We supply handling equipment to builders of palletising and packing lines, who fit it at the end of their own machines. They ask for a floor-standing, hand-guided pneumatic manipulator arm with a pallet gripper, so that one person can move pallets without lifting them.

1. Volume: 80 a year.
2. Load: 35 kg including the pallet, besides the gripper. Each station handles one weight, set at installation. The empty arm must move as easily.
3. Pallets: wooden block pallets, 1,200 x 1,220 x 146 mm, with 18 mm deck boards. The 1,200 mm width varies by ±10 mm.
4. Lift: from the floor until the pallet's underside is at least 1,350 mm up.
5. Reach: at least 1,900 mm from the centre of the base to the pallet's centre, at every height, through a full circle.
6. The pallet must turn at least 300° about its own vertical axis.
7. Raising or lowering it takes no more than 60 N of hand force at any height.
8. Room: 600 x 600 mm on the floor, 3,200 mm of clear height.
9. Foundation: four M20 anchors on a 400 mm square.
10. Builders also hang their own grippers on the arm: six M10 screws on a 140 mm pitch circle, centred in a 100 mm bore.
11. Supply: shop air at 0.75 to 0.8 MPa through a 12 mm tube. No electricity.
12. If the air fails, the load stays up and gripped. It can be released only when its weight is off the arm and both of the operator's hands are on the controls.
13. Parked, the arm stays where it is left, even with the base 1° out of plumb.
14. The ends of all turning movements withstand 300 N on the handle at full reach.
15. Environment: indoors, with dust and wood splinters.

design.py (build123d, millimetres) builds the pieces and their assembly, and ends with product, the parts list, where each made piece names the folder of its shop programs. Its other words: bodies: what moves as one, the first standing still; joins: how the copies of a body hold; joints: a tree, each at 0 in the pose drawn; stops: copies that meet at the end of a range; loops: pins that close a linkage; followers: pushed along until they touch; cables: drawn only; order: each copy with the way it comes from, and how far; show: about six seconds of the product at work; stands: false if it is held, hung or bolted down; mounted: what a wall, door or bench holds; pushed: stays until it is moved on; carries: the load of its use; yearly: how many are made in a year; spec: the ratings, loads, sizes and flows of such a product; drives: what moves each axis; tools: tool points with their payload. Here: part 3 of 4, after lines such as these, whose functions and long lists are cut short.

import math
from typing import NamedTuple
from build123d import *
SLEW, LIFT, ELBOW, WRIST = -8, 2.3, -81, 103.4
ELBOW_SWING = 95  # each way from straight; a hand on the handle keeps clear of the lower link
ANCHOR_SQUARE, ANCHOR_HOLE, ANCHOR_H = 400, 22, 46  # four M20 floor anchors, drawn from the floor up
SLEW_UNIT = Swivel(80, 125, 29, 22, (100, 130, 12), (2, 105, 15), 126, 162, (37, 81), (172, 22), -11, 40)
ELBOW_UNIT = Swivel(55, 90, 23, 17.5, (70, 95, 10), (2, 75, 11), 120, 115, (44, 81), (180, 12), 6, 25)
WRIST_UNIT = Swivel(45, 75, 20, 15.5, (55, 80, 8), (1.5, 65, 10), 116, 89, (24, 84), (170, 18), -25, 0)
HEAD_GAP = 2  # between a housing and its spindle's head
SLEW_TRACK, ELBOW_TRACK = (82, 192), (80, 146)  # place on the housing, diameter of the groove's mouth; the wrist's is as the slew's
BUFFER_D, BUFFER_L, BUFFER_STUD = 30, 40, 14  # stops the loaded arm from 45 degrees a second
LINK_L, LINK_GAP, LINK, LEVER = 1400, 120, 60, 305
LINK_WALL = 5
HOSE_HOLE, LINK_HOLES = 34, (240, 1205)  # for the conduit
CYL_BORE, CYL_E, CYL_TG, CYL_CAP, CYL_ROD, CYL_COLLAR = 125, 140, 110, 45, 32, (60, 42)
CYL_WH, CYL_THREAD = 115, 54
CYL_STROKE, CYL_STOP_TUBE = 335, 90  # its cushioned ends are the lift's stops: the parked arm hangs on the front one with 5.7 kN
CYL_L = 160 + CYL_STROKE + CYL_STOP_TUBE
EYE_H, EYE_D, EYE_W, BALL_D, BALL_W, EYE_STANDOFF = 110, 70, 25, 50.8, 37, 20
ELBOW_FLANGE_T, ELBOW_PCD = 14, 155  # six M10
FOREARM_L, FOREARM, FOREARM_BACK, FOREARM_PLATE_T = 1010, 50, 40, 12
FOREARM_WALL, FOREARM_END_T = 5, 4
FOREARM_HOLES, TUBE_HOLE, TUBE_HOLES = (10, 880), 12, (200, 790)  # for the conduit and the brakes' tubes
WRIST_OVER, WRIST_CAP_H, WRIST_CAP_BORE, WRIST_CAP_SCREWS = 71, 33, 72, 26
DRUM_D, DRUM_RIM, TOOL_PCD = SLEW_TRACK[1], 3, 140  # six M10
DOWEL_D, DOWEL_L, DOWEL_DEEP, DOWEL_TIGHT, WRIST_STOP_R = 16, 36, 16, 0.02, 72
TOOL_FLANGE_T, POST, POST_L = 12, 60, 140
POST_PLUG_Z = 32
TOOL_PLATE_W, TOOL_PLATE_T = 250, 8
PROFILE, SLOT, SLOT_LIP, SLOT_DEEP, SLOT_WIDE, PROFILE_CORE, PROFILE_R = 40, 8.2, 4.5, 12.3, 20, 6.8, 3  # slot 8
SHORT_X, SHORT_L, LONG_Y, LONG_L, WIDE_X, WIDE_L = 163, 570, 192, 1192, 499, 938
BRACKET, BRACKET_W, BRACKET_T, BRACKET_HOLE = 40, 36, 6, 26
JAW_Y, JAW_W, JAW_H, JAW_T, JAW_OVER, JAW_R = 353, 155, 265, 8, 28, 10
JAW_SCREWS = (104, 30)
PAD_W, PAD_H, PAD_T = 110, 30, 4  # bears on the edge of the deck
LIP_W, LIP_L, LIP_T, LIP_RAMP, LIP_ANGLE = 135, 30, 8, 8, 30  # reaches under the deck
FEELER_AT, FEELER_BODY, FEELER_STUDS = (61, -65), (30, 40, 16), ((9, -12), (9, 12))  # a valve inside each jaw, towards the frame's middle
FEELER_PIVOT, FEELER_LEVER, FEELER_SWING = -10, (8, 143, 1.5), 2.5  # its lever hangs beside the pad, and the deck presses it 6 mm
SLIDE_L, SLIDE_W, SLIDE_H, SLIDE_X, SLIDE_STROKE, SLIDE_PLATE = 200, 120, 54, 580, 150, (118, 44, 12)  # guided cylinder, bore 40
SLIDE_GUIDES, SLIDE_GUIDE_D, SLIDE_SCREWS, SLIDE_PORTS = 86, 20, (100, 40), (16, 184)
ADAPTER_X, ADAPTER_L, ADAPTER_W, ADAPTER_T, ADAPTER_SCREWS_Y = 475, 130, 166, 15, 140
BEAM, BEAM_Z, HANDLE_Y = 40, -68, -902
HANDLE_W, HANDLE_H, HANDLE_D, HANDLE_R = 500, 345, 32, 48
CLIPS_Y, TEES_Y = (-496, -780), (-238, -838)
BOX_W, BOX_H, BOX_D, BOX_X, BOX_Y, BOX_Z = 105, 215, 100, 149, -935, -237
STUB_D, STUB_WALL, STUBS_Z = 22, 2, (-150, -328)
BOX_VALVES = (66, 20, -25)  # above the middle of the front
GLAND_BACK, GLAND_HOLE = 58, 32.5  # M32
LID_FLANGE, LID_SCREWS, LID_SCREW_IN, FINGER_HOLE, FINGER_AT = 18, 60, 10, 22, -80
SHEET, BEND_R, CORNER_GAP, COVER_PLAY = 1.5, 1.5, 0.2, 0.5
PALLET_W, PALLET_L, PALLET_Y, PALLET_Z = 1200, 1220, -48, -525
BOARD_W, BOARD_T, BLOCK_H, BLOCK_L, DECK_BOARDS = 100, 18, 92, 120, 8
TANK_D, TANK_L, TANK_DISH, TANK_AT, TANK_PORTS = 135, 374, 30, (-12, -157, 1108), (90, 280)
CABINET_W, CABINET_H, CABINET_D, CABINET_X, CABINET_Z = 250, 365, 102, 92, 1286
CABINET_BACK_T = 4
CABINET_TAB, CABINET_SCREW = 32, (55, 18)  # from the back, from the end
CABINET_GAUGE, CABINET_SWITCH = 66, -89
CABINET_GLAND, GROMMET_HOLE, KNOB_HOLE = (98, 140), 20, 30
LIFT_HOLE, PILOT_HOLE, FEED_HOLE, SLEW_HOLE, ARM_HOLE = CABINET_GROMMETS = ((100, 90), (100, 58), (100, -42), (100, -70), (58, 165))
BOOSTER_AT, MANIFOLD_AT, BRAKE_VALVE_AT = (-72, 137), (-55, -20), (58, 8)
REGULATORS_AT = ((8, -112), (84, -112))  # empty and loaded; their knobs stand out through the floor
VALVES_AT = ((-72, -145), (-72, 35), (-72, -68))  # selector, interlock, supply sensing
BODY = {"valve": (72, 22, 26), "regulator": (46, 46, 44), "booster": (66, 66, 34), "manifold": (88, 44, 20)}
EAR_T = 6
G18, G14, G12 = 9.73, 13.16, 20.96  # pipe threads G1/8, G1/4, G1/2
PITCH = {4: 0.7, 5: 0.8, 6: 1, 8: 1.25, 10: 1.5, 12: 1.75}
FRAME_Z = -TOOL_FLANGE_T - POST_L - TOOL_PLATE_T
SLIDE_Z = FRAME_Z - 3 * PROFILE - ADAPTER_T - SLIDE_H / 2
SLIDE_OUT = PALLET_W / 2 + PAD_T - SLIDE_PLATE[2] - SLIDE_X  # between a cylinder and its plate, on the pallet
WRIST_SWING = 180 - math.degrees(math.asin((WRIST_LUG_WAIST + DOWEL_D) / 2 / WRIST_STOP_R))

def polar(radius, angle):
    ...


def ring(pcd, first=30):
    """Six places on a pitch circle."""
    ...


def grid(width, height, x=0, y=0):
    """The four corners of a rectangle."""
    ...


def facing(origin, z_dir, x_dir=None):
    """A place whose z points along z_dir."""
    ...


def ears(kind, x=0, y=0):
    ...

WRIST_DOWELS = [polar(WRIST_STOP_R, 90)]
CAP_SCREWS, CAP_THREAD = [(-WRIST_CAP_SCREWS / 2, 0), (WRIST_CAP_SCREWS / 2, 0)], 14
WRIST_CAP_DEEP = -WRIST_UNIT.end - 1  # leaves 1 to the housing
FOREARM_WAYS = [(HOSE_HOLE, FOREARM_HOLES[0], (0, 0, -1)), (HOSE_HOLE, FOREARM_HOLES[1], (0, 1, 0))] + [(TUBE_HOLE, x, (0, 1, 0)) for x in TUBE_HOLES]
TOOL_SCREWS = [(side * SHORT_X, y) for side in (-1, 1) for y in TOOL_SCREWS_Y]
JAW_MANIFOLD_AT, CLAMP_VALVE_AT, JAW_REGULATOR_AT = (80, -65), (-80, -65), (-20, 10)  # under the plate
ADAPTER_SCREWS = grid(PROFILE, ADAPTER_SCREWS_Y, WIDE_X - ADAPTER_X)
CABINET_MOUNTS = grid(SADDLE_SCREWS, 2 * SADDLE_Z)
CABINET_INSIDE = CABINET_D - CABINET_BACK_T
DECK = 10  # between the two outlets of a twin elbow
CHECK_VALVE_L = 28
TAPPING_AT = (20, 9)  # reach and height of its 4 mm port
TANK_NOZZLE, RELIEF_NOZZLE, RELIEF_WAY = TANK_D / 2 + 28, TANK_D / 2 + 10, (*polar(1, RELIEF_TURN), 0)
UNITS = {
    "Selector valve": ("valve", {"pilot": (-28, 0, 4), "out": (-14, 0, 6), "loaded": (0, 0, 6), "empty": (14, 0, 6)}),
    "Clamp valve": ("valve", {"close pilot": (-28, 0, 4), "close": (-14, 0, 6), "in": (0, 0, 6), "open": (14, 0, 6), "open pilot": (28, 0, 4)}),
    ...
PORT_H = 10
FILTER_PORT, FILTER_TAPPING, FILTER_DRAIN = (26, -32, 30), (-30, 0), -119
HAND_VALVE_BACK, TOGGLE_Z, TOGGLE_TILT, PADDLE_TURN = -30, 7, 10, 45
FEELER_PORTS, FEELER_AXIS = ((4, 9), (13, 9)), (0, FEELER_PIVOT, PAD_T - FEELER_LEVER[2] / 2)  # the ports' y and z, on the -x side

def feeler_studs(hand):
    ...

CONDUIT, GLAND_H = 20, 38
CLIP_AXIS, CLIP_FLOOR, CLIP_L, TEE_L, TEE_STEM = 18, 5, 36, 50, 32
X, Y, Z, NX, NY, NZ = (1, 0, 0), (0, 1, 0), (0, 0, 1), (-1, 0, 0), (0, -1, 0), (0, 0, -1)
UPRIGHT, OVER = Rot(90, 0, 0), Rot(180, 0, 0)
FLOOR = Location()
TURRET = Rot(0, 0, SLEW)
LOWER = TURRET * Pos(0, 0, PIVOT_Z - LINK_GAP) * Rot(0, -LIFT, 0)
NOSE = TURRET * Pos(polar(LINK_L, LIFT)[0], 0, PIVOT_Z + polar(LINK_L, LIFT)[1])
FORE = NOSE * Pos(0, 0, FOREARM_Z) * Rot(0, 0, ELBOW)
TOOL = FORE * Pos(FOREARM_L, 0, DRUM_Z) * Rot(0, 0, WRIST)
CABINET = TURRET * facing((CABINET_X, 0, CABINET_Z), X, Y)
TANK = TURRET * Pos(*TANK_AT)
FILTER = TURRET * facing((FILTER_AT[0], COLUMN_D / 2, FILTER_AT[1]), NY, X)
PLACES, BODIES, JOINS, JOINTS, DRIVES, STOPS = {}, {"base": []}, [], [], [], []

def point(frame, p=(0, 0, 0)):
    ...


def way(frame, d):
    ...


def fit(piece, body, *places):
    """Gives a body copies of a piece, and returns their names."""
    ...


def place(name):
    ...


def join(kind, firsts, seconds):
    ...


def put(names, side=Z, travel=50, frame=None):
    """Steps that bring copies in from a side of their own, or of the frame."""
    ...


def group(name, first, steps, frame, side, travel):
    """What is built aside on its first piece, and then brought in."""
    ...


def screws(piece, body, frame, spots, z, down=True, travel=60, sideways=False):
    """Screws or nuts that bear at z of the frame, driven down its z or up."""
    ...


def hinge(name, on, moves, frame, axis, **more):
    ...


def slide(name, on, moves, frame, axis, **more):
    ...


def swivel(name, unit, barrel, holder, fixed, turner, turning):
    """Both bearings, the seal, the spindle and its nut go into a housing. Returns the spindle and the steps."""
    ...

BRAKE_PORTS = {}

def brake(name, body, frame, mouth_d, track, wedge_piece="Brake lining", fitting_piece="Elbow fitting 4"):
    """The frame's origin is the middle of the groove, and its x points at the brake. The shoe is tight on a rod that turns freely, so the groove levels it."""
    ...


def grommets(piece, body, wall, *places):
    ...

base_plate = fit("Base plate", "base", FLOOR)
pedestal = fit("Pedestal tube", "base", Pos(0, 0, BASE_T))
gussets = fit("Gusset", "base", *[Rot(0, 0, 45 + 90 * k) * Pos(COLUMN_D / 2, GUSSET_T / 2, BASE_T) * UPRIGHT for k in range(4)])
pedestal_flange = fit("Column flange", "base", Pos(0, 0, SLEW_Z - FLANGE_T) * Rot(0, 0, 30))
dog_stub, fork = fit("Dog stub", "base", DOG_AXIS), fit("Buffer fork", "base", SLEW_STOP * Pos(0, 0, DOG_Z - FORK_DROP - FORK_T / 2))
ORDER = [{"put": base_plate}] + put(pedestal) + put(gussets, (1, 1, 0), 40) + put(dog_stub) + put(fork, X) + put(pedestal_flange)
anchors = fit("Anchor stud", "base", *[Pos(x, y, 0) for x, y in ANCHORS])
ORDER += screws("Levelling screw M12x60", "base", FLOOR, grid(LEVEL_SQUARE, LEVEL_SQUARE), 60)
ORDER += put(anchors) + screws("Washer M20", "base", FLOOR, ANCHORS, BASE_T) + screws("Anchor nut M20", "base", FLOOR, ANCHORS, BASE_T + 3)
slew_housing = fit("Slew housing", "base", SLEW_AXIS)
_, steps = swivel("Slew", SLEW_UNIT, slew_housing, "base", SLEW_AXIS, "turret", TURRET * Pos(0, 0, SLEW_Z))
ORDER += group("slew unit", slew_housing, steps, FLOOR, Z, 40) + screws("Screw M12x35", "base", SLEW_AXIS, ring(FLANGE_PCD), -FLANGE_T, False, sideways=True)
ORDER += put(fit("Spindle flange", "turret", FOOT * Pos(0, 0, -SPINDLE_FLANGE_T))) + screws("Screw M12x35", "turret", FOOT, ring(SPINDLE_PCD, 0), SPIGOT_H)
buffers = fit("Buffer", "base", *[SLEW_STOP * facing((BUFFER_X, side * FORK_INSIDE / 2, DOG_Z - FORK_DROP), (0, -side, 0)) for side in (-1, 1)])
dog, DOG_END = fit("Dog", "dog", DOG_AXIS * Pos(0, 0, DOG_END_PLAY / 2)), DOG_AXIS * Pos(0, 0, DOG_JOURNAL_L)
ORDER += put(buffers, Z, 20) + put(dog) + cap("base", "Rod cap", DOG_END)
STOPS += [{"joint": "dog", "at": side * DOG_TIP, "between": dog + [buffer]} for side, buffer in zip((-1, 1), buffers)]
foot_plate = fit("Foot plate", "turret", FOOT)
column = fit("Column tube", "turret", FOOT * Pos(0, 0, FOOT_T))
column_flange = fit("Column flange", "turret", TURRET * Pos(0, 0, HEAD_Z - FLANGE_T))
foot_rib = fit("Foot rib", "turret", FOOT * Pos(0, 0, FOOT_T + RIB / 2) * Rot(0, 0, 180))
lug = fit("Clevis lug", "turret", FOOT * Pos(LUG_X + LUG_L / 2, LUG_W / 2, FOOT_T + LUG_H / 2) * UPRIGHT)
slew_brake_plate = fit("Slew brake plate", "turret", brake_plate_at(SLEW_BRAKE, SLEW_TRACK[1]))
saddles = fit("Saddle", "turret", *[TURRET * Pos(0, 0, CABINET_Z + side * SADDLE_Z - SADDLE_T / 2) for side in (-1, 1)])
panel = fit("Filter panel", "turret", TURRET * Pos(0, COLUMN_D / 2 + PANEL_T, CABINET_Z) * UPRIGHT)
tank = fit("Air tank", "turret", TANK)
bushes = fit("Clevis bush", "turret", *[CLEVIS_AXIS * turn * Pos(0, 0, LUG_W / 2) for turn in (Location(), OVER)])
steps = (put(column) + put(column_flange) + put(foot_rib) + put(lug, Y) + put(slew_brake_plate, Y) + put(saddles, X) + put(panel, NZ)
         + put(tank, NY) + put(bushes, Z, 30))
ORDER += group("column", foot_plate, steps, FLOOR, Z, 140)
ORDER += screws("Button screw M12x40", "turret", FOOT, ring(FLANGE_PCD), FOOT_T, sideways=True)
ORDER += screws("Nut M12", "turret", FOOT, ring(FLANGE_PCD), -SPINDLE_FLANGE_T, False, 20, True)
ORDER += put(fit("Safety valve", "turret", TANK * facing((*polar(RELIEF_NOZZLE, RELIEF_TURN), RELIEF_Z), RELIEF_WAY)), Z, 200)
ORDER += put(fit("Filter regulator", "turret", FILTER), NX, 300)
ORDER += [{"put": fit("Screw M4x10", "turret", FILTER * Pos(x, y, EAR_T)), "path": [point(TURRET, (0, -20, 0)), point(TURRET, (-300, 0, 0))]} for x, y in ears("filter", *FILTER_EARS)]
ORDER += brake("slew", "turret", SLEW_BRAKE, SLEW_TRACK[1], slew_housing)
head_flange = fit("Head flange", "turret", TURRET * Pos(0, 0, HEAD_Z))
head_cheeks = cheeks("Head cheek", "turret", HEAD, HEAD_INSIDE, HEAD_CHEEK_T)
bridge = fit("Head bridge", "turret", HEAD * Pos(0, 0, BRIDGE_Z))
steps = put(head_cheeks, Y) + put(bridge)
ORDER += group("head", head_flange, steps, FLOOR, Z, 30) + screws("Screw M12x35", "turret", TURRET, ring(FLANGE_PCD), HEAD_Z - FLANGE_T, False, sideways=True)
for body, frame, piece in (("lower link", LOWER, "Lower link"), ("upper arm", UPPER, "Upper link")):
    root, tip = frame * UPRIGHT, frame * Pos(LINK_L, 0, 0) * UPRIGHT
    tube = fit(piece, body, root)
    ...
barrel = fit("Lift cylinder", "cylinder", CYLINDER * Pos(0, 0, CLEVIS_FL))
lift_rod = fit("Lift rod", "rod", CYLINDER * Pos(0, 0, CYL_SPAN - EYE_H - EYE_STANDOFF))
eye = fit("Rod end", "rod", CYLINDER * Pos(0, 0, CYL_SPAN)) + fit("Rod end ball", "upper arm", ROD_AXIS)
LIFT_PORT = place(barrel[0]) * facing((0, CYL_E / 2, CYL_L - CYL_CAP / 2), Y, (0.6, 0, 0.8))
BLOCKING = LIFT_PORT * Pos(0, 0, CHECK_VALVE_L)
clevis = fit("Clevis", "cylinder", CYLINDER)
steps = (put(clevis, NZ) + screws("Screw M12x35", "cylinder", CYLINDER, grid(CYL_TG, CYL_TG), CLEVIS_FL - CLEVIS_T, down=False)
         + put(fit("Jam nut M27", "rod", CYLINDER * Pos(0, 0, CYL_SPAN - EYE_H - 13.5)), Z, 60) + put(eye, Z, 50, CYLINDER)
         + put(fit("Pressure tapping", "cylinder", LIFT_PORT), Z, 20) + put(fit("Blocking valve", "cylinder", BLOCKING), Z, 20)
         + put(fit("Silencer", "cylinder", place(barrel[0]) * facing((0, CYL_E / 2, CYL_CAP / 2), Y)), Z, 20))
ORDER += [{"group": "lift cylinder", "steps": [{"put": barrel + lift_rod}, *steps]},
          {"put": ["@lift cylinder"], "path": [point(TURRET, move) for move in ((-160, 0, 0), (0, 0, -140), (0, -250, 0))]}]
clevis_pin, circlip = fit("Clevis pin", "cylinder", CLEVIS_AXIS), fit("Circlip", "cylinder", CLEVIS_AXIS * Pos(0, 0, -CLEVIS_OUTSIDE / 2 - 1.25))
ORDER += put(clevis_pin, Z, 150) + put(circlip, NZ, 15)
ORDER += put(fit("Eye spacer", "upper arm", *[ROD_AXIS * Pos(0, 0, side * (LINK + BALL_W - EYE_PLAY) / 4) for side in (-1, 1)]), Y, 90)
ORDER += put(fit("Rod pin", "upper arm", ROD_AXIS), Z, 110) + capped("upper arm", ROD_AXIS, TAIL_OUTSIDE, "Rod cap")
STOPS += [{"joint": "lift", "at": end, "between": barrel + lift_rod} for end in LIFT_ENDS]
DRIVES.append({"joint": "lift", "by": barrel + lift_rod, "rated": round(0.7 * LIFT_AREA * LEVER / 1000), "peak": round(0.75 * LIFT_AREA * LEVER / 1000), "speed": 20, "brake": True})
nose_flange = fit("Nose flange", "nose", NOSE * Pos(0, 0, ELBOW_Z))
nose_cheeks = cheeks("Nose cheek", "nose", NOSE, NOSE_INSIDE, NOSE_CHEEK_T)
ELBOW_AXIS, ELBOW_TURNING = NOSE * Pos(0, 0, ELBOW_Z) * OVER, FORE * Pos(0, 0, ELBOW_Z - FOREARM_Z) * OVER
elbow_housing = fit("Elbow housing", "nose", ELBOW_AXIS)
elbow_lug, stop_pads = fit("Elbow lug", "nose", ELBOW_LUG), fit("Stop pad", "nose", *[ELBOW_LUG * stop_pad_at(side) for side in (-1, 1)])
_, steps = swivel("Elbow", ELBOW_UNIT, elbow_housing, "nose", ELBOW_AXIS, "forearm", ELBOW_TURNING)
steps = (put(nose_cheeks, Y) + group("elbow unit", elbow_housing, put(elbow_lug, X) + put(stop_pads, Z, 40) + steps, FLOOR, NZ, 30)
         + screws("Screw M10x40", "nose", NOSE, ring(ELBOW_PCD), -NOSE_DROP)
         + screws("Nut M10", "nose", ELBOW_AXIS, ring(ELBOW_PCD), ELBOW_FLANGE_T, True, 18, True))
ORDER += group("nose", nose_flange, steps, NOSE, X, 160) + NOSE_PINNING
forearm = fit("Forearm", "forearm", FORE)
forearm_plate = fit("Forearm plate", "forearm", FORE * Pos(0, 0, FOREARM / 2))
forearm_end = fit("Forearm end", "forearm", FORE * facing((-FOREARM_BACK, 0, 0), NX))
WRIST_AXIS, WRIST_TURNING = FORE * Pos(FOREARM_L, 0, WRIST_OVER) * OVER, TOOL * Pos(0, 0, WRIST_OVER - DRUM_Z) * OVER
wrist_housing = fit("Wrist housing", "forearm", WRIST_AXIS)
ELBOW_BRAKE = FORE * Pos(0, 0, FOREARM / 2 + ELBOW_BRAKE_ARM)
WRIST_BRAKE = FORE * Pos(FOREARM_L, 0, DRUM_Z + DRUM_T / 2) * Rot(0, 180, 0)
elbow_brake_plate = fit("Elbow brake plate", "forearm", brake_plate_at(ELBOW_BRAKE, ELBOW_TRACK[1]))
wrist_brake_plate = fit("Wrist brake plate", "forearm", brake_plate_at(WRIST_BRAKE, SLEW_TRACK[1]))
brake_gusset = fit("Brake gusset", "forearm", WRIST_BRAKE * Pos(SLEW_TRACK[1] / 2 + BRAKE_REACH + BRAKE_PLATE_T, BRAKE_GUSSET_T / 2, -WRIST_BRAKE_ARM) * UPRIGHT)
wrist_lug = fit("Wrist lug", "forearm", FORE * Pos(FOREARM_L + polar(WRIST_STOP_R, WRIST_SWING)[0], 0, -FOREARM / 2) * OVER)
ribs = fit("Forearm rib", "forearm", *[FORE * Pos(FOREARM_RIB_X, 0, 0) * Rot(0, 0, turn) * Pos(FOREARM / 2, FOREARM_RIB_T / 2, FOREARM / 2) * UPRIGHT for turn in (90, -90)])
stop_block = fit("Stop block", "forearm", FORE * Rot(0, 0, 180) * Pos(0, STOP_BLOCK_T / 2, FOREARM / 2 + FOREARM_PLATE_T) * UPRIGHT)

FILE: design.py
wrist_spindle, wrist_steps = swivel("Wrist", WRIST_UNIT, wrist_housing, "forearm", WRIST_AXIS, "tool", WRIST_TURNING)
wrist_dowel = fit("Dowel", "tool", *[WRIST_TURNING * Pos(x, y, WRIST_UNIT.length + HEAD_GAP + DOWEL_DEEP - DOWEL_L) for x, y in WRIST_DOWELS])
join("press", wrist_dowel, wrist_spindle)
WRIST_CAP = WRIST_TURNING * Pos(0, 0, WRIST_UNIT.end + WRIST_CAP_DEEP) * OVER
steps = (put(forearm_plate) + put(forearm_end) + put(ribs, X) + put(stop_block, Y) + put(wrist_housing, X) + put(wrist_lug)
         + put(elbow_brake_plate + wrist_brake_plate, Y) + put(brake_gusset, Y)
         + [step for d, x, out in FOREARM_WAYS for step in grommets("Conduit grommet" if d == HOSE_HOLE else "Tube grommet", "forearm", forearm,
                                                                    FORE * Pos(x, 0, 0) * facing(Vector(out) * (FOREARM / 2 - FOREARM_WALL), tuple(out)))]
         + wrist_steps + put(wrist_dowel) + put(fit("Wrist cap", "tool", WRIST_CAP))
         + screws("Button screw M6x20", "tool", WRIST_CAP, CAP_SCREWS, WRIST_CAP_H))
# The forearm is raised beside its place and slid in, so that the block's nose passes over the spindle's head; the nuts slide in under the lug
ORDER += [{"group": "forearm", "steps": [{"put": forearm}, *steps]}, {"put": ["@forearm"], "path": [[30 * v for v in way(FORE, NX)], [0, 0, -130]]}]
ORDER += screws("Nut M10", "forearm", ELBOW_TURNING, ring(ELBOW_PCD), ELBOW_UNIT.length + HEAD_GAP, False, 2, True)
ORDER += screws("Screw M10x35", "forearm", FORE, ring(ELBOW_PCD), FOREARM / 2, down=False)
STOPS += [{"joint": "elbow", "at": side * ELBOW_SWING - ELBOW, "between": [pad] + stop_block} for side, pad in zip((-1, 1), stop_pads)]
ORDER += brake("elbow", "forearm", ELBOW_BRAKE, ELBOW_TRACK[1], elbow_housing, "Elbow lining", "Twin elbow 4")
hinge("wrist", "forearm", "tool", TOOL, Z, range=[90 - WRIST_SWING - WRIST, 90 + WRIST_SWING - WRIST], holds_by="hand")
STOPS += [{"joint": "wrist", "at": 90 + side * WRIST_SWING - WRIST, "between": wrist_lug + wrist_dowel} for side in (-1, 1)]

# ---- Tool post and handle: a MIG weldment
# The boxes are TIG welded to the stubs, and along their own four corners, which no join lists
TOOL_PLATE = TOOL * Pos(0, 0, FRAME_Z)
tool_plate = fit("Tool plate", "tool", TOOL_PLATE)
post = fit("Tool post", "tool", TOOL * facing((0, 0, FRAME_Z + TOOL_PLATE_T), NY, Z))
tool_flange = fit("Tool flange", "tool", TOOL)
beam = fit("Handle beam", "tool", TOOL * facing((0, -POST / 2, BEAM_Z), NX, NY))
halves = fit("Handle half", "tool", *[TOOL * Pos(0, HANDLE_Y, BEAM_Z) * Rot(0, 0, turn) * UPRIGHT for turn in (180, 0)])
join("weld", post, tool_plate + tool_flange + beam)
join("weld", halves[:1], halves[1:])
join("weld", beam, halves)
welding = put(post, X) + put(tool_flange) + put(beam, X) + put(halves[:1], NY, 50, TOOL) + put(halves[1:], X)
fitting, BOXES, HAND_VALVES = put(fit("Button screw M8x10", "tool", place(post[0]) * Pos(POST_PLUG_Z, 0, POST / 2)), Z, 20), [], []


def toggle_valve(name, body, at):
    """Its lever snaps over centre."""
    unit = fit("Toggle valve", body, at) + fit("Toggle lever", name, at)
    hinge(name, body, name, at * Pos(0, 0, TOGGLE_Z), NY, range=[0, 2 * TOGGLE_TILT], holds_by=unit)
    return put(unit, NZ, 140) + put(fit("Panel nut M12", body, at), Z, 45)


def paddle_valve(name, body, at):
    """Its paddle is pushed on a splined stem, and springs back."""
    valve, stem, paddle = fit("Paddle valve", body, at), fit("Paddle stem", name, at), fit("Paddle lever", name, at)
    join("press", paddle, stem)  # the splines are not drawn
    hinge(name, body, name, at, Z, range=[0, PADDLE_TURN], holds_by=valve + stem)
    return put(valve + stem, NZ, 140) + put(fit("Panel nut M12", body, at), Z, 25) + put(paddle, Z, 20)


def gland(body, at, wall, path):
    return [{"put": fit("Conduit gland", body, at), "path": path}] + put(fit("Lock nut M32", body, at * Pos(0, 0, -wall) * OVER), Z, 15)


for side, piece, half, levers in ((-1, "Left box", halves[:1], ("left paddle", "balance toggle", "brake toggle")), (1, "Right box", halves[1:], ("right paddle", "clamp toggle"))):
    at = TOOL * facing((side * BOX_X, BOX_Y, BOX_Z), Y, NX)
    box = fit(piece, "tool", at)
    stubs = fit("Handle stub", "tool", *[TOOL * Pos(side * HANDLE_W / 2, HANDLE_Y, z) * Rot(0, 0, 90 + 90 * side) for z in STUBS_Z])
    join("weld", stubs, half + box)
    welding += put(stubs, X, 30) + put(box, NZ, 150)
    valves = [at * Pos(0, v, 0) * Rot(0, 180, 0) for v in BOX_VALVES[:len(levers)]]
    lid = at * Pos(0, 0, BOX_D) * Rot(0, 180, 0)
    lid_screws = [at * facing((u, end * BOX_H / 2, BOX_D - LID_SCREW_IN), (0, end, 0)) for end in (-1, 1) for u in (-LID_SCREWS / 2, LID_SCREWS / 2)]
    fitting += paddle_valve(levers[0], "tool", valves[0])
    for name, valve in zip(levers[1:], valves[1:]):
        fitting += toggle_valve(name, "tool", valve)
    fitting += gland("tool", at * facing((0, BOX_H / 2, GLAND_BACK), Y), SHEET, [[0, 0, 11.5], [100 * v for v in way(TOOL, Y)]])
    fitting += put(fit("Box lid", "tool", lid), NZ, 30) + put(fit("Tapping screw 4.2x9.5", "tool", *lid_screws), Z, 15)
    BOXES.append(at)
    HAND_VALVES.append(valves)
CLIPS = [TOOL * Pos(0, y, BEAM_Z + BEAM / 2) * Rot(0, 0, 90) for y in CLIPS_Y]
TEES = [TOOL * Pos(0, y, BEAM_Z + BEAM / 2) * Rot(0, 0, turn) for y, turn in zip(TEES_Y, (-90, 0))]  # to the jaws, and to both boxes
rivet_nuts = fit("Rivet nut", "tool", *CLIPS, *TEES)
join("crimp", rivet_nuts, beam)  # the collar that each folds behind the wall is not drawn
fitting += (put(rivet_nuts, Z, 20) + put(fit("Conduit clip", "tool", *CLIPS)) + put(fit("Conduit tee", "tool", *TEES))
            + put(fit("Button screw M5x20", "tool", *[holder * Pos(0, 0, CLIP_FLOOR) for holder in CLIPS + TEES])))


AIR = {}  # the air units by their job


def mount(job, piece, body, at, back=0):
    """With back, a knob goes through its hole by a last move along y."""
    AIR[job], unit = (piece, at), fit(piece, body, at)
    coming = [{"put": unit, "path": [[back * v for v in way(at, NY)], [70 * v for v in way(at, Z)]]}] if back else put(unit, Z, 70)
    return coming + screws("Screw M4x10", body, at, ears(UNITS[piece][0]), EAR_T, travel=70)


for job, piece, at in (("jaws", "Jaw manifold", JAW_MANIFOLD_AT), ("clamp", "Clamp valve", CLAMP_VALVE_AT), ("grip", "Jaw regulator", JAW_REGULATOR_AT)):
    fitting += mount(job, piece, "tool", TOOL_PLATE * Pos(*at) * OVER)

# ---- Clamp frame: three layers of profiles, on brackets and slot nuts
SHORT_Z, LONG_Z, WIDE_Z = (FRAME_Z - (k + 0.5) * PROFILE for k in range(3))
shorts = fit("Short profile", "tool", *[TOOL * Pos(side * SHORT_X, 0, SHORT_Z) * Rot(0, 0, 90) for side in (-1, 1)])
longs = fit("Long profile", "tool", *[TOOL * Pos(0, side * LONG_Y, LONG_Z) for side in (-1, 1)])
wides = fit("Wide profile", "tool", *[TOOL * Pos(side * WIDE_X, 0, WIDE_Z) * Rot(0, 0, 90 * side) for side in (-1, 1)])
slot_nuts = []


def slot_screws(piece, heads, grip):
    """Screws into slot nuts; each head's x lies along the slot."""
    slot_nuts.extend(fit("Slot nut", "tool", *[head * Pos(0, 0, -grip - SLOT_LIP) for head in heads]))
    return put(fit(piece, "tool", *heads), Z, 25)


corners = [TOOL * Rot(0, 0, turn) * Pos(SHORT_X + PROFILE / 2, side * LONG_Y, LONG_Z + PROFILE / 2) for turn in (0, 180) for side in (-1, 1)]
corners += [TOOL * Pos(x + cell * PROFILE / 2, y + side * PROFILE / 2, WIDE_Z + PROFILE / 2) * Rot(0, 0, 90 * side)
            for x, y in grid(2 * WIDE_X, 2 * LONG_Y) for cell in (-1, 1) for side in (-1, 1)]
framing = (put(fit("Bracket", "tool", *corners)) + slot_screws("Screw M8x16", [c * facing((BRACKET_T, 0, PROFILE / 2), X, Y) for c in corners], BRACKET_T)
           + slot_screws("Screw M8x16", [c * Pos(BRACKET_HOLE, 0, BRACKET_T) for c in corners], BRACKET_T))
plate_heads = [TOOL_PLATE * Pos(x, y, TOOL_PLATE_T) * Rot(0, 0, 90) for x, y in TOOL_SCREWS]
plating = put(fit("Washer M8", "tool", *plate_heads)) + slot_screws("Screw M8x20", [h * Pos(0, 0, 1.6) for h in plate_heads], TOOL_PLATE_T + 1.6)

# ---- Jaws: each on a guided cylinder; the lip is MIG welded, the pad bonded
JAWS, JAW_WAYS, FEELERS, LIP_Z = [], {}, {}, PALLET_Z - BOARD_T - SLIDE_Z


def feeler(name, jaw, at, hand):
    """A valve on two welded studs; its lever springs out when no deck presses it."""
    seats = [at * Pos(x, y, 0) for x, y in feeler_studs(hand)]
    valve = "Feeler valve" if hand > 0 else "Mirrored feeler valve"
    studs, unit = fit("Weld stud", name, *seats), fit(valve, name, at) + fit("Feeler lever", f"{name} feeler", at)
    join("weld", studs, jaw)
    hinge(f"{name} feeler", name, f"{name} feeler", at * Pos(*FEELER_AXIS), NX, range=[0, FEELER_SWING], holds_by=unit)
    FEELERS[name] = at, hand
    return put(studs) + put(unit) + screws("Nut M4", name, at, feeler_studs(hand), FEELER_BODY[2], travel=20)


for k, (turn, y) in enumerate((turn, side * JAW_Y) for turn in (180, 0) for side in (1, -1)):
    name, at = f"jaw {k + 1}", TOOL * Rot(0, 0, turn) * Pos(SLIDE_X, y, SLIDE_Z)
    unit = fit("Jaw cylinder", "tool", at) + fit("Jaw slide", name, at * Pos(SLIDE_OUT, 0, 0))
    seat = at * Pos(ADAPTER_X - SLIDE_X, 0, SLIDE_H / 2)
    face = at * facing((SLIDE_OUT + SLIDE_PLATE[2], 0, 0), X, Y)
    jaw, pad = fit("Jaw plate", name, face), fit("Jaw pad", name, face * Pos(0, LIP_Z + PAD_H / 2, -PAD_T))
    lip = fit("Jaw lip", name, face * Pos(0, LIP_Z, 0) * Rot(-90, 0, 0))
    join("weld", lip, jaw)
    join("glue", pad, jaw)
    slide(name, "tool", name, at, X, range=[0, SLIDE_STROKE + 2 - SLIDE_OUT])
    hand = -1 if y > 0 else 1
    feeling = feeler(name, jaw, face * Pos(hand * FEELER_AT[0], FEELER_AT[1]) * Rot(0, 180, 0), hand)
    ports = [at * facing((-x, 0, SLIDE_H / 2), Z, (0, -math.copysign(1, y), 0)) for x in SLIDE_PORTS]
    steps = (put(fit("Cylinder adapter", "tool", seat)) + screws("Countersunk screw M8x25", "tool", seat, grid(*SLIDE_SCREWS), ADAPTER_T - 0.14)
             + put(fit("Elbow fitting 6", "tool", *ports), Z, 20)
             + group(f"{name} plate", jaw, put(lip, Y) + put(pad, NZ) + feeling, face, Z, 60) + screws("Screw M8x20", name, face, grid(*JAW_SCREWS), JAW_T))
    framing += group(name, unit, steps, TOOL, NZ, 60) + slot_screws("Screw M8x25", [seat * facing((u, v, 0), NZ, Y) for u, v in ADAPTER_SCREWS], ADAPTER_T)
    DRIVES.append({"joint": name, "by": unit, "rated": 148, "peak": 148, "speed": 150})  # rod side at 0.14 MPa: 31 N m on the guide; the lips carry the load
    JAWS.append((turn, y, ports))
    JAW_WAYS.update(dict.fromkeys(BODIES[name] + BODIES.get(f"{name} feeler", []), [v * 2 * LIP_L for v in way(at, X)]))
capping = []
for profiles, length, piece in ((shorts, SHORT_L, "End cap 40"), (longs, LONG_L, "End cap 40"), (wides, WIDE_L, "End cap 80")):
    for bar in profiles:
        caps = fit(piece, "tool", *[place(bar) * facing((side * length / 2, 0, 0), (side, 0, 0), Y) for side in (-1, 1)])
        join("press", caps, [bar])
        capping += put(caps, Z, 20)
FEELER_TIE = 300  # the feelers' tubes hang free from here
TIES = ((longs[0], "Tie 40", (-361, -FEELER_TIE, -231, -83, 103, 235, FEELER_TIE)), (longs[1], "Tie 40", (-235, -FEELER_TIE, 235, FEELER_TIE)),
        (wides[0], "Tie 80", (-91, 120, 262)), (wides[1], "Tie 80", (91, -120, -262)))
tying = []
for bar, piece, spots in TIES:
    ties = fit(piece, "tool", *[place(bar) * Pos(x, 0, 0) for x in spots])
    join("tie", ties, [bar])
    tying.append({"put": ties, "in_place": "tied"})
lengthwise = [nut for nut in slot_nuts if abs(way(TOOL.inverse() * place(nut), X)[0]) > 0.5]
steps = (put(longs) + put(shorts) + put(lengthwise, X, LONG_L + 30, TOOL) + put([nut for nut in slot_nuts if nut not in lengthwise], Y, WIDE_L + 30, TOOL) + framing
         + group("tool post", tool_plate, welding + fitting, TOOL, Z, 450) + plating + capping + tying)
drum = fit("Brake drum", "tool", TOOL)

ORDER += put(drum, NZ, 30) + group("gripper", wides, steps, TOOL, NZ, 60) + screws("Screw M10x65", "tool", TOOL, ring(TOOL_PCD, 0), -TOOL_FLANGE_T, False, 70, True)
ORDER += screws("Nut M10", "tool", WRIST_TURNING, ring(TOOL_PCD, 0), WRIST_UNIT.length + HEAD_GAP, False, 12, True)
ORDER += brake("wrist", "forearm", WRIST_BRAKE, SLEW_TRACK[1], drum)

# ---- Tank fittings and cabinet
TANK_IN, TANK_OUT = (TANK * facing((-TANK_NOZZLE, 0, z), NX, NZ) for z in TANK_PORTS)
SUPPLY = TANK_IN * Pos(0, 0, CHECK_VALVE_L)
ORDER += (put(fit("Check valve", "turret", TANK_IN), Z, 20) + put(fit("Elbow fitting 12", "turret", SUPPLY, TANK_OUT), Z, 20)
          + put(fit("Drain valve", "turret", TANK * Pos(0, 0, -12) * OVER), Z, 20))
cabinet_back = fit("Cabinet back", "turret", CABINET)
cabinet_ends = [name for piece, side in (("Cabinet end", 1), ("Cabinet floor", -1))
                for name in fit(piece, "turret", CABINET * facing((0, side * CABINET_H / 2, CABINET_BACK_T + CABINET_INSIDE / 2), (0, -side, 0), (side, 0, 0)))]
join("weld", cabinet_back, cabinet_ends)
BACK = CABINET * Pos(0, 0, CABINET_BACK_T)
steps = (put(cabinet_ends, NZ) + grommets("Cabinet grommet", "turret", cabinet_back, *[CABINET * Pos(*at) for at in CABINET_GROMMETS])
         + gland("turret", CABINET * Pos(*CABINET_GLAND) * OVER, CABINET_BACK_T, [[20 * v for v in way(CABINET, NZ)]]))
for job, at in zip(("empty", "loaded"), REGULATORS_AT):
    steps += mount(job, "Precision regulator", "turret", BACK * Pos(*at) * Rot(0, 0, 180), back=22)
for job, piece, at in (("booster", "Piloted regulator", BOOSTER_AT), ("manifold", "Manifold", MANIFOLD_AT), ("brake", "Brake valve", BRAKE_VALVE_AT),
                       *zip(("selector", "interlock", "supply"), ("Selector valve", "Interlock valve", "Sensing valve"), VALVES_AT)):
    steps += mount(job, piece, "turret", BACK * Pos(*at))
ORDER += group("cabinet", cabinet_back, steps, CABINET, Z, 80) + screws("Screw M6x12", "turret", BACK, CABINET_MOUNTS, 0, travel=120)
COVER = CABINET * Pos(0, 0, CABINET_D) * Rot(0, 180, 0)
GAUGE, MAIN_SWITCH = (CABINET * Pos(0, y, CABINET_D) for y in (CABINET_GAUGE, CABINET_SWITCH))
gauge, dial = fit("Gauge", "turret", GAUGE), fit("Gauge dial", "turret", GAUGE)
join("press", dial, gauge)  # the dial comes fitted in its case
steps = put(gauge + dial) + put(fit("Lock nut M40", "turret", GAUGE * Pos(0, 0, -SHEET) * OVER)) + toggle_valve("main switch", "turret", MAIN_SWITCH)
ORDER += group("cabinet cover", fit("Cabinet cover", "turret", COVER), steps, CABINET, Z, 120)
ORDER += put(fit("Tapping screw 4.2x9.5", "turret", *[CABINET * facing((x, y, CABINET_SCREW[0]), (x, 0, 0))
                                               for x, y in grid(CABINET_W + 2 * SHEET, CABINET_H - 2 * CABINET_SCREW[1])]), Z, 15)

# ---- The pallet lies on the four lips, between the pads
pallet = fit("Pallet", "pallet", TOOL * Pos(0, PALLET_Y, PALLET_Z))
OPEN = SLIDE_STROKE + 2 - SLIDE_OUT
JAW_NAMES = [f"jaw {k + 1}" for k in range(len(JAWS))]
ORDER += [{"put": pallet, "from": list(NZ), "travel": 80, "aside": JAW_WAYS}]
slide("pallet", "tool", "pallet", place(pallet[0]), NZ, range=[0, 80], loose=True, after=dict.fromkeys(JAW_NAMES, OPEN))


# ======== Hoses and tubes
# Supply: shop air at 0.8 MPa and 0.75 at least, about 30 normal litres a cycle
#   Blue 12 hose > check valve > 4 litre tank with safety valve > 12 hose > filter regulator with shut-off, set to 0.75 MPa > 12 hose > manifold.
#   Tank air, tapped ahead of the shut-off and of the regulator's droop > brake valve, and the supply-sensing valve's sense port.
#   Manifold > 6 tube in the conduit > jaw regulator, whose two through ports feed the brake toggle and the feelers.
# Lift: manifold > empty and loaded regulators > selector > pilot of the piloted regulator > 12 hose > blocking valve > pressure tapping > rod side.
#   The empty arm balances at 0.51 MPa and 35 kg at 0.64 (0.66 at the top). Both are set by the knobs under the cabinet, and the gauge reads the tapping.
#   The throttle in the piloted regulator's exhaust sets the lowering speed.
#   Four feelers in series > balance toggle > selector's pilot: the loaded pressure comes only while a deck lies on the pads of all four jaws.
# Jaws: jaw regulator, 0.14 MPa > clamp valve > jaw manifold with pilot check valves > eight 6 tubes. Without a pilot the valve vents, and the checks hold the jaws.
#   Run line > clamp toggle > close pilot. Manifold > interlock valve > left paddle > right paddle > open pilot.
#   The interlock reads the tapping, on the cylinder's side of the blocking valve, and shuts 0.02 MPa above the empty pressure:
#   the jaws open only with both hands on the paddles and the load's weight off the arm, whether the arm is stopped or not.
# Stop: brake toggle > main switch > supply-sensing valve, open while the tank has 0.66 MPa > brake valve's pilot.
#   With that pilot the valve frees the three brakes, opens the blocking valve and feeds the run line.
#   Without it, by any of the three or by the shut-off, it sets the brakes, the cylinder's air is shut in, and the jaws stop closing.
CABLES = []
BLACK, BLUE, WHITE = "black rubber", "#2f6fc0 plastic", "white plastic"
BEND = 3.6  # radius of a bend, in diameters


def on(body, frame, *stations):
    """Stations (point, direction) of a hose, in a frame that this body carries."""
    return [[body, point(frame, p), way(frame, d)] for p, d in stations]


def hose(d, finish, *runs):
    CABLES.append({"d": d, "finish": finish, "through": [station for run in runs for station in run]})


def mouth(body, fitting, tube, leaving=True, outlet=0):
    """The stretch of a tube inside an elbow fitting."""
    size = max(tube, 8)
    stations = [((reach * size, 0, 1.6 * size + outlet * DECK), X if leaving else NX) for reach in (1, 2.5)]
    return on(body, fitting, *(stations if leaving else stations[::-1]))


def backward(run):
    return [[body, p, [-v for v in d]] for body, p, d in run[::-1]]


def port(job, name, frame=CABINET):
    """The mouth of a unit's port, in a frame's coordinates."""
    piece, at = AIR[job]
    kind, ports = UNITS[piece]
    return (frame.inverse() * at * Pos(*ports[name][:2], BODY[kind][2] + PORT_H)).position


def arch(d, a, b, lift=0, via=(), start=Z, body="turret", frame=CABINET):
    """Stations of a tube that leaves a along start, runs level through the places via, and comes down into b."""
    a, b, up, out = Vector(a), Vector(b), Vector(Z), Vector(start)
    span = math.hypot(b.X - a.X, b.Y - a.Y)
    r = BEND * d if via else min(BEND * d, span / 2)
    top = max(a.Z, b.Z) + r + lift if start == Z else a.Z - r - lift
    plan = [Vector(x, y, top) for x, y in ((a.X, a.Y), *via, (b.X, b.Y))]
    first, last = (plan[1] - plan[0]).normalized(), (plan[-1] - plan[-2]).normalized()
    level = [(plan[0] + first * r, first)] + [(p, after - before) for before, p, after in zip(plan, plan[1:], plan[2:])]
    level += [(plan[-1] - last * r, last)] if via or span > 2 * r + 1 else []
    stations = [(a - out * 8, out), (plan[0] - out * r, out), *level, (plan[-1] - up * r, NZ), (b - up * 8, NZ)]
    return on(body, frame, *[(tuple(p), tuple(v)) for p, v in stations])


def leave(d, a, hole, lift=0, shift=(0, 0), via=()):
    """From a port out through a grommet in the cabinet's back."""
    x, y = hole[0] + shift[0], hole[1] + shift[1]
    return arch(d, a, (x, y, 16), lift, via) + on("turret", CABINET, ((x, y, -12), NZ))


def alongside(run, side):
    """A 4 tube that is taped to a run of the conduit, and starts on this side of it."""
    out, stations = Vector(way(TURRET, side)), []
    for body, p, d in run:
        out = (out - Vector(d) * out.dot(Vector(d))).normalized()
        stations.append([body, point(FLOOR, Vector(p) + out * (CONDUIT / 2 + 2.2)), d])
    return stations


# Supply and lift
hose(12, BLUE, mouth("turret", SUPPLY, 12), on("turret", TURRET, ((-195, -157, 1085), (-1, 0, -1.2)), ((-331, -157, 984), (-1, 0, -0.45))))
filter_x, filter_y, filter_z = FILTER_PORT
hose(12, BLACK, mouth("turret", TANK_OUT, 12), on("turret", TURRET, ((-136, -120, 1225), (-0.1, 0.2, -1)), ((-146, -100, 1120), (0, 0.15, -1)), ((-146, -25, 1048), Y), ((-152, 48, 1125), Z)),
     on("turret", FILTER, ((-filter_x, filter_y - 10, filter_z), Y), ((-filter_x, filter_y + 15, filter_z), Y)))
hose(12, BLACK, on("turret", FILTER, ((filter_x, filter_y + 15, filter_z), NY), ((filter_x, filter_y - 10, filter_z), NY)),
     on("turret", TURRET, ((-116, 60, 1095), (-0.1, 0.15, -1)), ((-70, 95, 1035), (1, 0.3, 0)), ((-10, 102, 1095), Z), ((-10, 102, 1190), Z), ((45, 100, CABINET_Z + FEED_HOLE[1]), X)),
     backward(leave(12, port("manifold", "in"), FEED_HOLE)))
hose(6, BLACK, on("turret", FILTER, ((0, FILTER_DRAIN + 10, filter_z), NY), ((0, FILTER_DRAIN - 10, filter_z), NY), ((-2, FILTER_DRAIN - 70, filter_z + 18), (0, -1, 0.5))))  # the bowl's drain
hose(6, BLUE, leave(6, port("brake", "in"), SLEW_HOLE, 0, (3.5, 0)), on("turret", TURRET, ((10, 116, 1222), (-1, 0, 0.2)), ((-130, 112, 1286), (-1, -0.1, 0.2))),
     on("turret", FILTER, ((*FILTER_TAPPING, -6), Z), ((*FILTER_TAPPING, 10), Z)))
hose(12, BLUE, arch(12, port("manifold", "lift"), port("booster", "in")))
hose(12, BLACK, leave(12, port("booster", "out"), LIFT_HOLE),
     on("turret", TURRET, ((10, 100, CABINET_Z + LIFT_HOLE[1]), NX), ((-70, 102, 1455), Z), ((-185, 112, 1628), NX)), mouth("cylinder", BLOCKING, 12, False))
hose(4, BLUE, leave(4, port("brake", "blocking"), PILOT_HOLE, 0, (3, 0)), on("turret", TURRET, ((5, 110, 1350), (-1, 0.1, 0.3)), ((-73, 113, 1455), Z), ((-185, 124, 1628), NX)),
     on("cylinder", BLOCKING, ((55, 0, 52), (-1, 0, 0.8)), ((17, 0, 78), NX), ((0, 0, 61), NZ), ((0, 0, 50), NZ)))
hose(4, BLUE, leave(4, port("interlock", "sense"), PILOT_HOLE, 3, (-3, 0)), on("turret", TURRET, ((5, 92, 1348), (-1, 0, 0.3)), ((-80, 91, 1455), Z), ((-190, 90, 1610), NX)),
     on("cylinder", LIFT_PORT, *[((TAPPING_AT[0] + x, 0, TAPPING_AT[1]), NX) for x in (15, -8)]))

# In the cabinet. The three tubes to the cover lie in loops, so that it comes 150 clear with the air on
TO_CONDUIT = [(CABINET_GLAND[0] + x, CABINET_GLAND[1] + y, 22) for x, y in [(0, 0)] + [polar(5.2, 45 + 90 * k) for k in range(4)]]
for d, a, b, lift in (
        (6, port("manifold", "loaded"), port("loaded", "in"), 0),
        (6, port("empty", "out"), port("selector", "empty"), 0),
        (6, port("loaded", "out"), port("selector", "loaded"), 6),
        (4, port("manifold", "interlock"), port("interlock", "in"), 0),
        (4, port("brake", "sense"), port("supply", "sense"), 30),
        (4, port("supply", "out"), port("brake", "pilot"), 0),
        (6, port("manifold", "handle"), TO_CONDUIT[0], 21),
        (4, port("interlock", "out"), TO_CONDUIT[2], 0),
        (4, port("selector", "pilot"), TO_CONDUIT[3], 15),
        (4, port("brake", "run"), TO_CONDUIT[4], 0)):
    hose(d, BLUE, arch(d, a, b, lift))
hose(6, BLUE, arch(6, port("manifold", "empty"), port("empty", "in"), 0, [(-38, -100)]))
hose(6, BLUE, arch(6, port("selector", "out"), port("booster", "pilot"), 6, [(-104, 0), (-108, 112)]))
for y, b, lift, via in ((7, TO_CONDUIT[1], 0, ((50, -92), (102, -88), (114, -20), (115, 100))), (-7, port("supply", "in"), 0, ((-40, -100), (-70, -125), (-100, -170), (-116, -120)))):
    hose(4, BLUE, arch(4, (0, CABINET_SWITCH + y, CABINET_D + HAND_VALVE_BACK), b, lift, via, NZ))
gauge_x, gauge_y, gauge_z = port("interlock", "gauge")
hose(4, BLUE, on("turret", GAUGE, ((0, -2, -32), NY), ((0, -12, -32), NY)),
     on("turret", CABINET, ((4, 0, 96), NY), ((-55, -85, 96), NX), ((-114, -25, 96), Y), ((gauge_x - 8, gauge_y - 12, 78), (0.5, 0.7, -1)),
        ((gauge_x, gauge_y, gauge_z + 10), NZ), ((gauge_x, gauge_y, gauge_z - 8), NZ)))

# The conduit, 15 inside, carries one 6 and four 4 tubes from the cabinet to the gripper; it hangs in slack loops at the head and the elbow
# It branches at two tees; the tubes run through unbroken, eight of 4 at most along the beam, and are not drawn inside it
link_wall, fore_wall, clip_z = (LINK - LINK_WALL) / 2, (FOREARM - FOREARM_WALL) / 2, BEAM_Z + BEAM / 2 + CLIP_AXIS
HEAD_LOOP = on("turret", TURRET, ((-24, 160, 1470), (0, 1, 0.8)), ((55, 222, 1555), (1, 0, 0.45)), ((150, 125, 1592), (0.35, -1, 0.35)), ((180, 25, 1670), (0.3, -0.5, 1)))
LINK_RUN = (on("lower link", LOWER, ((LINK_HOLES[0] - 30, 0, -110), (0.1, 0, 1)), ((LINK_HOLES[0], 0, -link_wall), (1, 0, 1.8)), ((LINK_HOLES[0] + 60, 0, 7), X),
               ((LINK_HOLES[1] - 60, 0, 7), X), ((LINK_HOLES[1], 0, -link_wall), (1, 0, -1.8)), ((LINK_HOLES[1] + 18, 0, -120), (-0.2, 0, -1)))
            + on("nose", NOSE, ((-250, 5, -385), NZ), ((-224, 34, -485), (0.55, 0.55, -1)), ((-150, 90, -545), (1, 0.6, -0.3))))
hose(CONDUIT, BLACK, on("turret", CABINET, ((*CABINET_GLAND, 8), NZ), ((*CABINET_GLAND, -GLAND_H), NZ)), HEAD_LOOP, LINK_RUN,
     on("forearm", FORE, ((-62, -8, -76), (1, 0.3, 0.25)), ((FOREARM_HOLES[0], 0, -fore_wall), (1, 0, 1.5)), ((FOREARM_HOLES[0] + 56, 0, 7), X),
        ((FOREARM_HOLES[1] - 56, -7, 0), X), ((FOREARM_HOLES[1], fore_wall, 0), (1, 1.5, 0)), ((930, 82, 55), (0.5, 0, 1)), ((952, 21, 110), (-0.05, -1, 0.05)),
        ((958, -122, 112), (0.1, -1, -0.35)), ((975, -215, -14), (0.2, 0, -1))),
     on("tool", TOOL, ((-146, 5, -38), (0.65, -0.55, -0.45)), ((-70, -72, -56), (0.55, -0.83, 0)), ((-16, -160, -36), (0.45, -1, 0.16)),
        *[((0, TEES_Y[0] + end * TEE_L / 2, clip_z), NY) for end in (1, -1)],
        *[((0, y + end * CLIP_L / 2, clip_z), NY) for y in CLIPS_Y for end in (1, -1)], ((0, TEES_Y[1] + TEE_STEM - 20, clip_z), NY)))
for side, box, valves in zip((-1, 1), BOXES, HAND_VALVES):
    hose(CONDUIT, BLACK, on("tool", TEES[1], ((side * 8, 0, CLIP_AXIS), (side, 0, 0)), ((side * TEE_L / 2, 0, CLIP_AXIS), (side, 0, 0)), ((side * 90, -16, CLIP_AXIS + 2), (side, -0.35, 0))),
         on("tool", box, ((0, BOX_H / 2 + GLAND_H, GLAND_BACK), NY), ((0, BOX_H / 2 - 6, GLAND_BACK), NY)))
    for k, (valve, y) in enumerate((valve, y) for valve in valves for y in (-7, 7)):
        x, z = polar(5.2, 60 * k)
        hose(4, BLUE, on("tool", box, ((x, BOX_H / 2 - 9, GLAND_BACK + z), NY)), on("tool", valve, ((0, y, HAND_VALVE_BACK - 8), Z), ((0, y, HAND_VALVE_BACK + 8), Z)))

# Each brake has a set and a free tube. Those of the arm follow the conduit outside it to twin elbows on the elbow's brake, and go on through the forearm
for k, (line, side) in enumerate((("set", 1), ("free", -1))):
    slew_x, elbow_x, wrist_x = ((frame.inverse() * BRAKE_PORTS[name][k]).position.X for name, frame in (("slew", TURRET), ("elbow", FORE), ("wrist", FORE)))
    hose(4, BLUE, leave(4, port("brake", f"slew {line}"), SLEW_HOLE, 24 * k, (-3, 2.5 * side)),
         on("turret", TURRET, ((46 - 4 * side, 100, 1150), NZ), ((-52, 128 + 4 * side, 900), (-0.7, 0, -1)), ((slew_x + 28, 110 + 4 * side, 838), (-0.7, -0.7, -0.1)), ((slew_x, 62, 832), NY)),
         mouth("turret", BRAKE_PORTS["slew"][k], 4, False))
    hose(4, BLACK, leave(4, port("brake", f"arm {line}"), ARM_HOLE, 15 * k, (2.5 * side, 0)), on("turret", TURRET, ((50, 84, 1460 + 6 * k), (-1, 0.7, 0.4))),
         backward(alongside(backward(HEAD_LOOP + LINK_RUN[:1]), (0, side, 0))), alongside(LINK_RUN[1:], (0, side, 0)),
         on("forearm", FORE, ((-98, -20, -94 - 16 * k), (1, 1, 0.1)), ((0, 45 + 10 * k, -75), (1, 0.2, 0.35)), ((elbow_x - 50, 54 + 6 * k, -30), (1, 0, 0.7)), ((elbow_x, 52, 40), Z)),
         mouth("forearm", BRAKE_PORTS["elbow"][k], 4, False, 1))
    z = -2.1 * side
    hose(4, BLACK, mouth("forearm", BRAKE_PORTS["elbow"][k], 4),
         on("forearm", FORE, ((elbow_x + 2, 43 + 4 * k, 30), (0.15 + 0.5 * k, 0.1, -1)), ((TUBE_HOLES[0] - 18, 46, -z), X), ((TUBE_HOLES[0], fore_wall, -z), NY), ((TUBE_HOLES[0] + 16, 9, -z - 7), (1, 0, -0.5)),
            ((TUBE_HOLES[0] + 70, 13, -z - 13), X), ((TUBE_HOLES[1] - 70, 13, -z - 13), X), ((TUBE_HOLES[1] - 16, 9, -z - 4), (1, 0, 0.4)), ((TUBE_HOLES[1], fore_wall, -z), Y),
            ((TUBE_HOLES[1] + 18, 42 + 4 * k, -z - 3), (1, 0, -0.3)), ((wrist_x, 40, -42), NZ)), mouth("forearm", BRAKE_PORTS["wrist"][k], 4, False))

# The conduit's branch to the jaws
BRANCH, UNDER = (84, -150, -205), TOOL_PLATE * OVER
hose(CONDUIT, BLACK, on("tool", TEES[0], ((0, TEE_STEM - 20, CLIP_AXIS), Y), ((0, TEE_STEM, CLIP_AXIS), Y)), on("tool", TOOL, ((98, -202, -84), (0.1, 0.8, -1)), (BRANCH, NZ)))
UNDER_LONG, UNDER_WIDE = LONG_Z - PROFILE / 2 - 3.2, WIDE_Z - PROFILE / 2 - 3.2
FROM_BRANCH = [(UNDER.inverse() * TOOL * Pos(*BRANCH) * Pos(x, y, 0)).position for x, y in [(0, 0)] + [polar(5.2, 45 + 90 * k) for k in range(4)]]


def hanging(job, name):
    """The stretch of a tube that leaves a port which looks down."""
    x, y, z = port(job, name, TOOL)
    return on("tool", TOOL, *[((x, y, z + up), NZ) for up in (8, -12)])


for d, a, b, lift in (
        (6, FROM_BRANCH[0], port("grip", "in", UNDER), 30),
        (4, FROM_BRANCH[1], port("grip", "handle", UNDER), 30),
        (4, FROM_BRANCH[2], port("clamp", "open pilot", UNDER), 0),
        (4, FROM_BRANCH[3], port("clamp", "close pilot", UNDER), 0),
        (6, port("grip", "out", UNDER), port("clamp", "in", UNDER), 0),
        (6, port("clamp", "close", UNDER), port("jaws", "close", UNDER), 9),
        (6, port("clamp", "open", UNDER), port("jaws", "open", UNDER), 6)):
    hose(d, BLUE, arch(d, a, b, lift, body="tool", frame=UNDER))
for k, (turn, y, ports) in enumerate(JAWS):
    side = 1 if turn == 0 else -1
    far = side * math.copysign(1, y)
    for n, (fitting, inset) in enumerate(zip(ports, SLIDE_PORTS)):
        name, lane, x = f"{('close', 'open')[n]} {k + 1}", -LONG_Y + far * (3.5 + 7 * (1 - n)), SLIDE_X - inset
        start = port("jaws", name, TOOL).X
        run = [((start + side * (8 + 8 * n), -115, UNDER_LONG), (0.3 * side, -1, 0)), ((JAW_MANIFOLD_AT[0] + side * 115, lane, UNDER_LONG), (side, 0, 0)), ((side * 365, lane, UNDER_LONG), (side, 0, 0))]
        if n:
            run += [((side * x, lane + far * 45, UNDER_LONG - 14), (0, far, -0.35))]
        else:
            run += [((side * 450, lane, UNDER_WIDE), (side, 0, 0)), ((side * (500 if far > 0 else 530), lane, UNDER_WIDE), (side, 0, 0))]
            run += [((side * 528, lane + 28, UNDER_WIDE), Y), ((side * 528, 180, UNDER_WIDE), Y), ((side * x, 260, UNDER_WIDE), Y)] if far > 0 else [((side * x, lane - 40, UNDER_WIDE), NY)]
        hose(6, WHITE, hanging("jaws", name), on("tool", TOOL, *run), mouth("tool", fitting, 6, False))


def to_feeler(name, turn, k):
    """Along a long profile, in a level bow under the wide profile that spans the jaw's stroke, and down beside the jaw to port k of its feeler."""
    at, hand = FEELERS[name]
    lane, (y, z), edge = -LONG_Y + (-16, 16)[k], FEELER_PORTS[k], -FEELER_BODY[0] / 2
    drop, run = edge - 22 + 5 * k, y + 76
    along = [((160, lane, UNDER_LONG - 16), (1, 0, 0.1)), ((225, lane, UNDER_LONG), X), ((FEELER_TIE + 5, lane, UNDER_LONG), X),
             ((350, lane + 12, UNDER_WIDE), (0.8, 0.6, -1)), ((400, lane + 90, UNDER_WIDE - 22), (0.7, 1, 0)), ((480, lane + 130, UNDER_WIDE - 22 + 6 * k), X)]
    down = [((drop - 30, run, z + 6), (1, 0, -0.3)), ((drop, run - 30, z), NY), ((drop, y + 15, z), NY), ((edge - 2, y, z), X), ((edge + 8, y, z), X)]
    return (on("tool", TOOL * Rot(0, 0, turn), *[((p[0], hand * p[1], p[2]), (d[0], hand * d[1], d[2])) for p, d in along])
            + on(name, at, *[((hand * p[0], p[1], p[2]), (hand * d[0], d[1], d[2])) for p, d in down]))


# The four feelers are in series: jaws 2, 3, 1 and 4. Each valve's inlet takes the tube that comes from the jaw regulator;
# at two of the valves the tubes must therefore change places between the ports, 9 mm apart, which is not drawn
feel_1, feel_2, feel_3, feel_4 = ([to_feeler(name, turn, k) for k in (0, 1)] for name, turn in zip(FEELERS, (180, 180, 0, 0)))
hose(4, WHITE, hanging("grip", "feelers"), on("tool", TOOL, ((-50, 70, -250), (-0.5, 1, -0.2))), feel_2[1])
hose(4, WHITE, backward(feel_2[0]), feel_3[0])
hose(4, WHITE, backward(feel_3[1]), on("tool", TOOL, ((40, 130, -268), (-0.4, -1, 0)), ((-40, -130, -268), (-0.4, -1, 0))), feel_1[1])
hose(4, WHITE, backward(feel_1[0]), feel_4[0])
hose(4, WHITE, on("tool", UNDER * Pos(FROM_BRANCH[4]), ((0, 0, -8), Z), ((0, 0, 30), Z)), feel_4[1])


# ======== Pieces

YELLOW, ZINC = "#efc70b paint", "zinc steel"
S235, S355, DC01, TURNING_STEEL = "mild steel S235", "structural steel S355", "steel DC01", "free-cutting steel 11SMnPb30"
MADE = {
    (S235, YELLOW): ["Base plate", "Gusset", "Foot plate", "Foot rib", "Clevis lug",
                     "Slew brake plate", "Elbow brake plate", "Wrist brake plate", "Brake gusset", "Saddle", "Filter panel", "Cabinet back",
                     "Head flange", "Head cheek", "Head bridge", "Tail plate", "Tail spacer", "Nose flange", "Nose cheek", "Forearm plate", "Forearm end", "Forearm rib",
                     "Wrist cap", "Tool flange", "Tool post", "Tool plate", "Handle beam", "Handle half", "Handle stub", "Jaw plate", "Jaw lip"],
    (S355, YELLOW): ["Pedestal tube", "Column tube", "Column flange", "Spindle flange", "Slew housing", "Elbow housing", "Wrist housing",
                     "Upper link", "Lower link", "Head boss", "Nose boss", "Forearm", "Elbow lug", "Stop block", "Wrist lug", "Dog stub", "Buffer fork"],
    (DC01, YELLOW): ["Left box", "Right box", "Box lid", "Cabinet end", "Cabinet floor", "Cabinet cover"],
    ("alloy steel 42CrMo4", ZINC): ["Slew spindle", "Elbow spindle", "Wrist spindle"],
    ("steel C45", "ground steel"): ["Head pin", "Nose pin", "Rod pin"],
    (TURNING_STEEL, ZINC): ["Pivot cap", "Rod cap"],
    (S355, ZINC): ["Head spacer", "Nose spacer", "Eye spacer", "Head sleeve", "Nose sleeve", "Brake drum", "Brake shoe", "Dog"],
    ("aluminium 6063-T6", "anodised aluminium"): ["Short profile", "Long profile", "Wide profile"],
    ("aluminium 6061-T6", "anodised aluminium"): ["Cylinder adapter"],
    ("rubber NBR", "black rubber"): ["Jaw pad", "Stop pad"],
    ("phenolic laminate", "#3a3028 plastic"): ["Brake lining", "Elbow lining"],
}
PIECES = {name: {"folder": name.lower().replace(" ", "_"), "material": material, "finish": finish} for (material, finish), names in MADE.items() for name in names}


def thread(male, d, pitch, start, end):
    return {"male": male, "d": d, "pitch": pitch, "from": list(start), "to": list(end)}


def axial(male, d, pitch, z0, z1, at=((0, 0),)):
    return [thread(male, d, pitch, (x, y, z0), (x, y, z1)) for x, y in at]


def buy(piece, name, material, finish, grams, threads=(), **more):
    PIECES[piece] = {"bought": name, "material": material, "finish": finish, "grams": grams, **({"threads": list(threads)} if threads else {}), **more}


for piece in PLACES:
    kind, _, size = piece.rpartition(" ")
    standard = {"Screw": "ISO4762", "Levelling screw": "ISO4762", "Anchor nut": "ISO4032", "Button screw": "ISO7380", "Countersunk screw": "ISO10642",
                "Nut": "ISO4032", "Tapping screw": "TAPPING", "Washer": "ISO7089"}.get(kind)
    if standard:
        PIECES[piece] = {"bought": f"{standard} {size}", "finish": "blackened steel" if kind == "Anchor nut" else ZINC}
buy("Button screw M12x40", "socket button head screw M12 x 40, 10.9", "steel", ZINC, 44, axial(True, 12, PITCH[12], 0, -40))

buy("Weld stud", "weld stud M4 x 25, ISO 13918 PT, steel 4.8, copper plated", "steel", "copper", 2.3, axial(True, 4, PITCH[4], 2, 25))
buy("Buffer", f"polyurethane buffer {BUFFER_D} x {BUFFER_L}, 90 Shore A, with M8 stud", "rubber", BLACK, 52, axial(True, 8, PITCH[8], 0, -BUFFER_STUD))
buy("Anchor stud", "bonded anchor stud M20 8.8, its part above the floor", "steel", "blackened steel", 110, axial(True, 20, 2.5, 0, ANCHOR_H))
buy("Dowel", f"hardened dowel pin {DOWEL_D} m6 x {DOWEL_L}, steel, ISO 8734", "hardened steel", "ground steel", 56)

BEARING_STEEL, ALU, NICKEL = "bearing steel 100Cr6", "anodised aluminium", "nickel"
for name, unit, number, grams in (("Slew", SLEW_UNIT, 32016, (400, 880, 100, 400)), ("Elbow", ELBOW_UNIT, 32011, (180, 380, 60, 160)), ("Wrist", WRIST_UNIT, 32009, (115, 225, 40, 120))):
    bearing = f"taper roller bearing {number}, {unit.bore} x {unit.outside} x {unit.width}"
    buy(f"{name} bearing cup", bearing, BEARING_STEEL, "ground steel", grams[0])
    buy(f"{name} bearing cone", bearing, BEARING_STEEL, "ground steel", grams[1])
    buy(f"{name} seal", "rotary shaft seal {} x {} x {}, type A, nbr".format(*unit.seal), "rubber", BLACK, grams[2])
    buy(f"{name} locknut", f"self-locking slotted bearing locknut M{unit.bore}x{unit.nut[0]}", "steel", "blackened steel", grams[3], axial(False, unit.bore, unit.nut[0], 0, unit.nut[2]))
name = "sealed spherical roller bearing 30 x 62 x 25"
buy("Link bearing outer", name, BEARING_STEEL, "ground steel", 160)
buy("Link bearing inner", name, BEARING_STEEL, "ground steel", 180)
buy("Clevis bush", "flanged composite bush 25 x 28 x 21.5, flange 35", "steel, lined with PTFE", "tin", 25)
name = f"ISO 15552 low-friction air cylinder {CYL_BORE} x {CYL_STROKE} with end cushions, stop tube and lengthened rod, 8030 N pull at 7 bar"
buy("Lift cylinder", name, "aluminium", "#c9c6bd aluminium", 9200, axial(False, 12, 1.75, 0, 22, grid(CYL_TG, CYL_TG))
    + [thread(False, G12, 1.814, (0, CYL_E / 2, z), (0, CYL_E / 2 - 14, z)) for z in (CYL_CAP / 2, CYL_L - CYL_CAP / 2)])
buy("Lift rod", name, "chromed steel C45", "chrome", 6100, axial(True, 27, 2, 0, CYL_THREAD))
buy("Clevis", "ISO 15552 rear clevis MP2, size 125", "ductile iron", "black paint", 3300)
buy("Clevis pin", "headed clevis pin 25 x 135 with circlip groove", "hardened steel", ZINC, 540)
buy("Circlip", "shaft circlip DIN 471 25 x 1.2", "spring steel", "blackened steel", 2, flexible=True)
buy("Rod end", "female rod end M27 x 2, bore 30, 88 kN", "steel", ZINC, 870, axial(False, 27, 2, -EYE_H, 51 - EYE_H))
buy("Rod end ball", "female rod end M27 x 2, bore 30, 88 kN", BEARING_STEEL, "chrome", 280)
buy("Jam nut M27", "thin hexagon nut M27x2", "steel", ZINC, 90, axial(False, 27, 2, 0, 13.5))
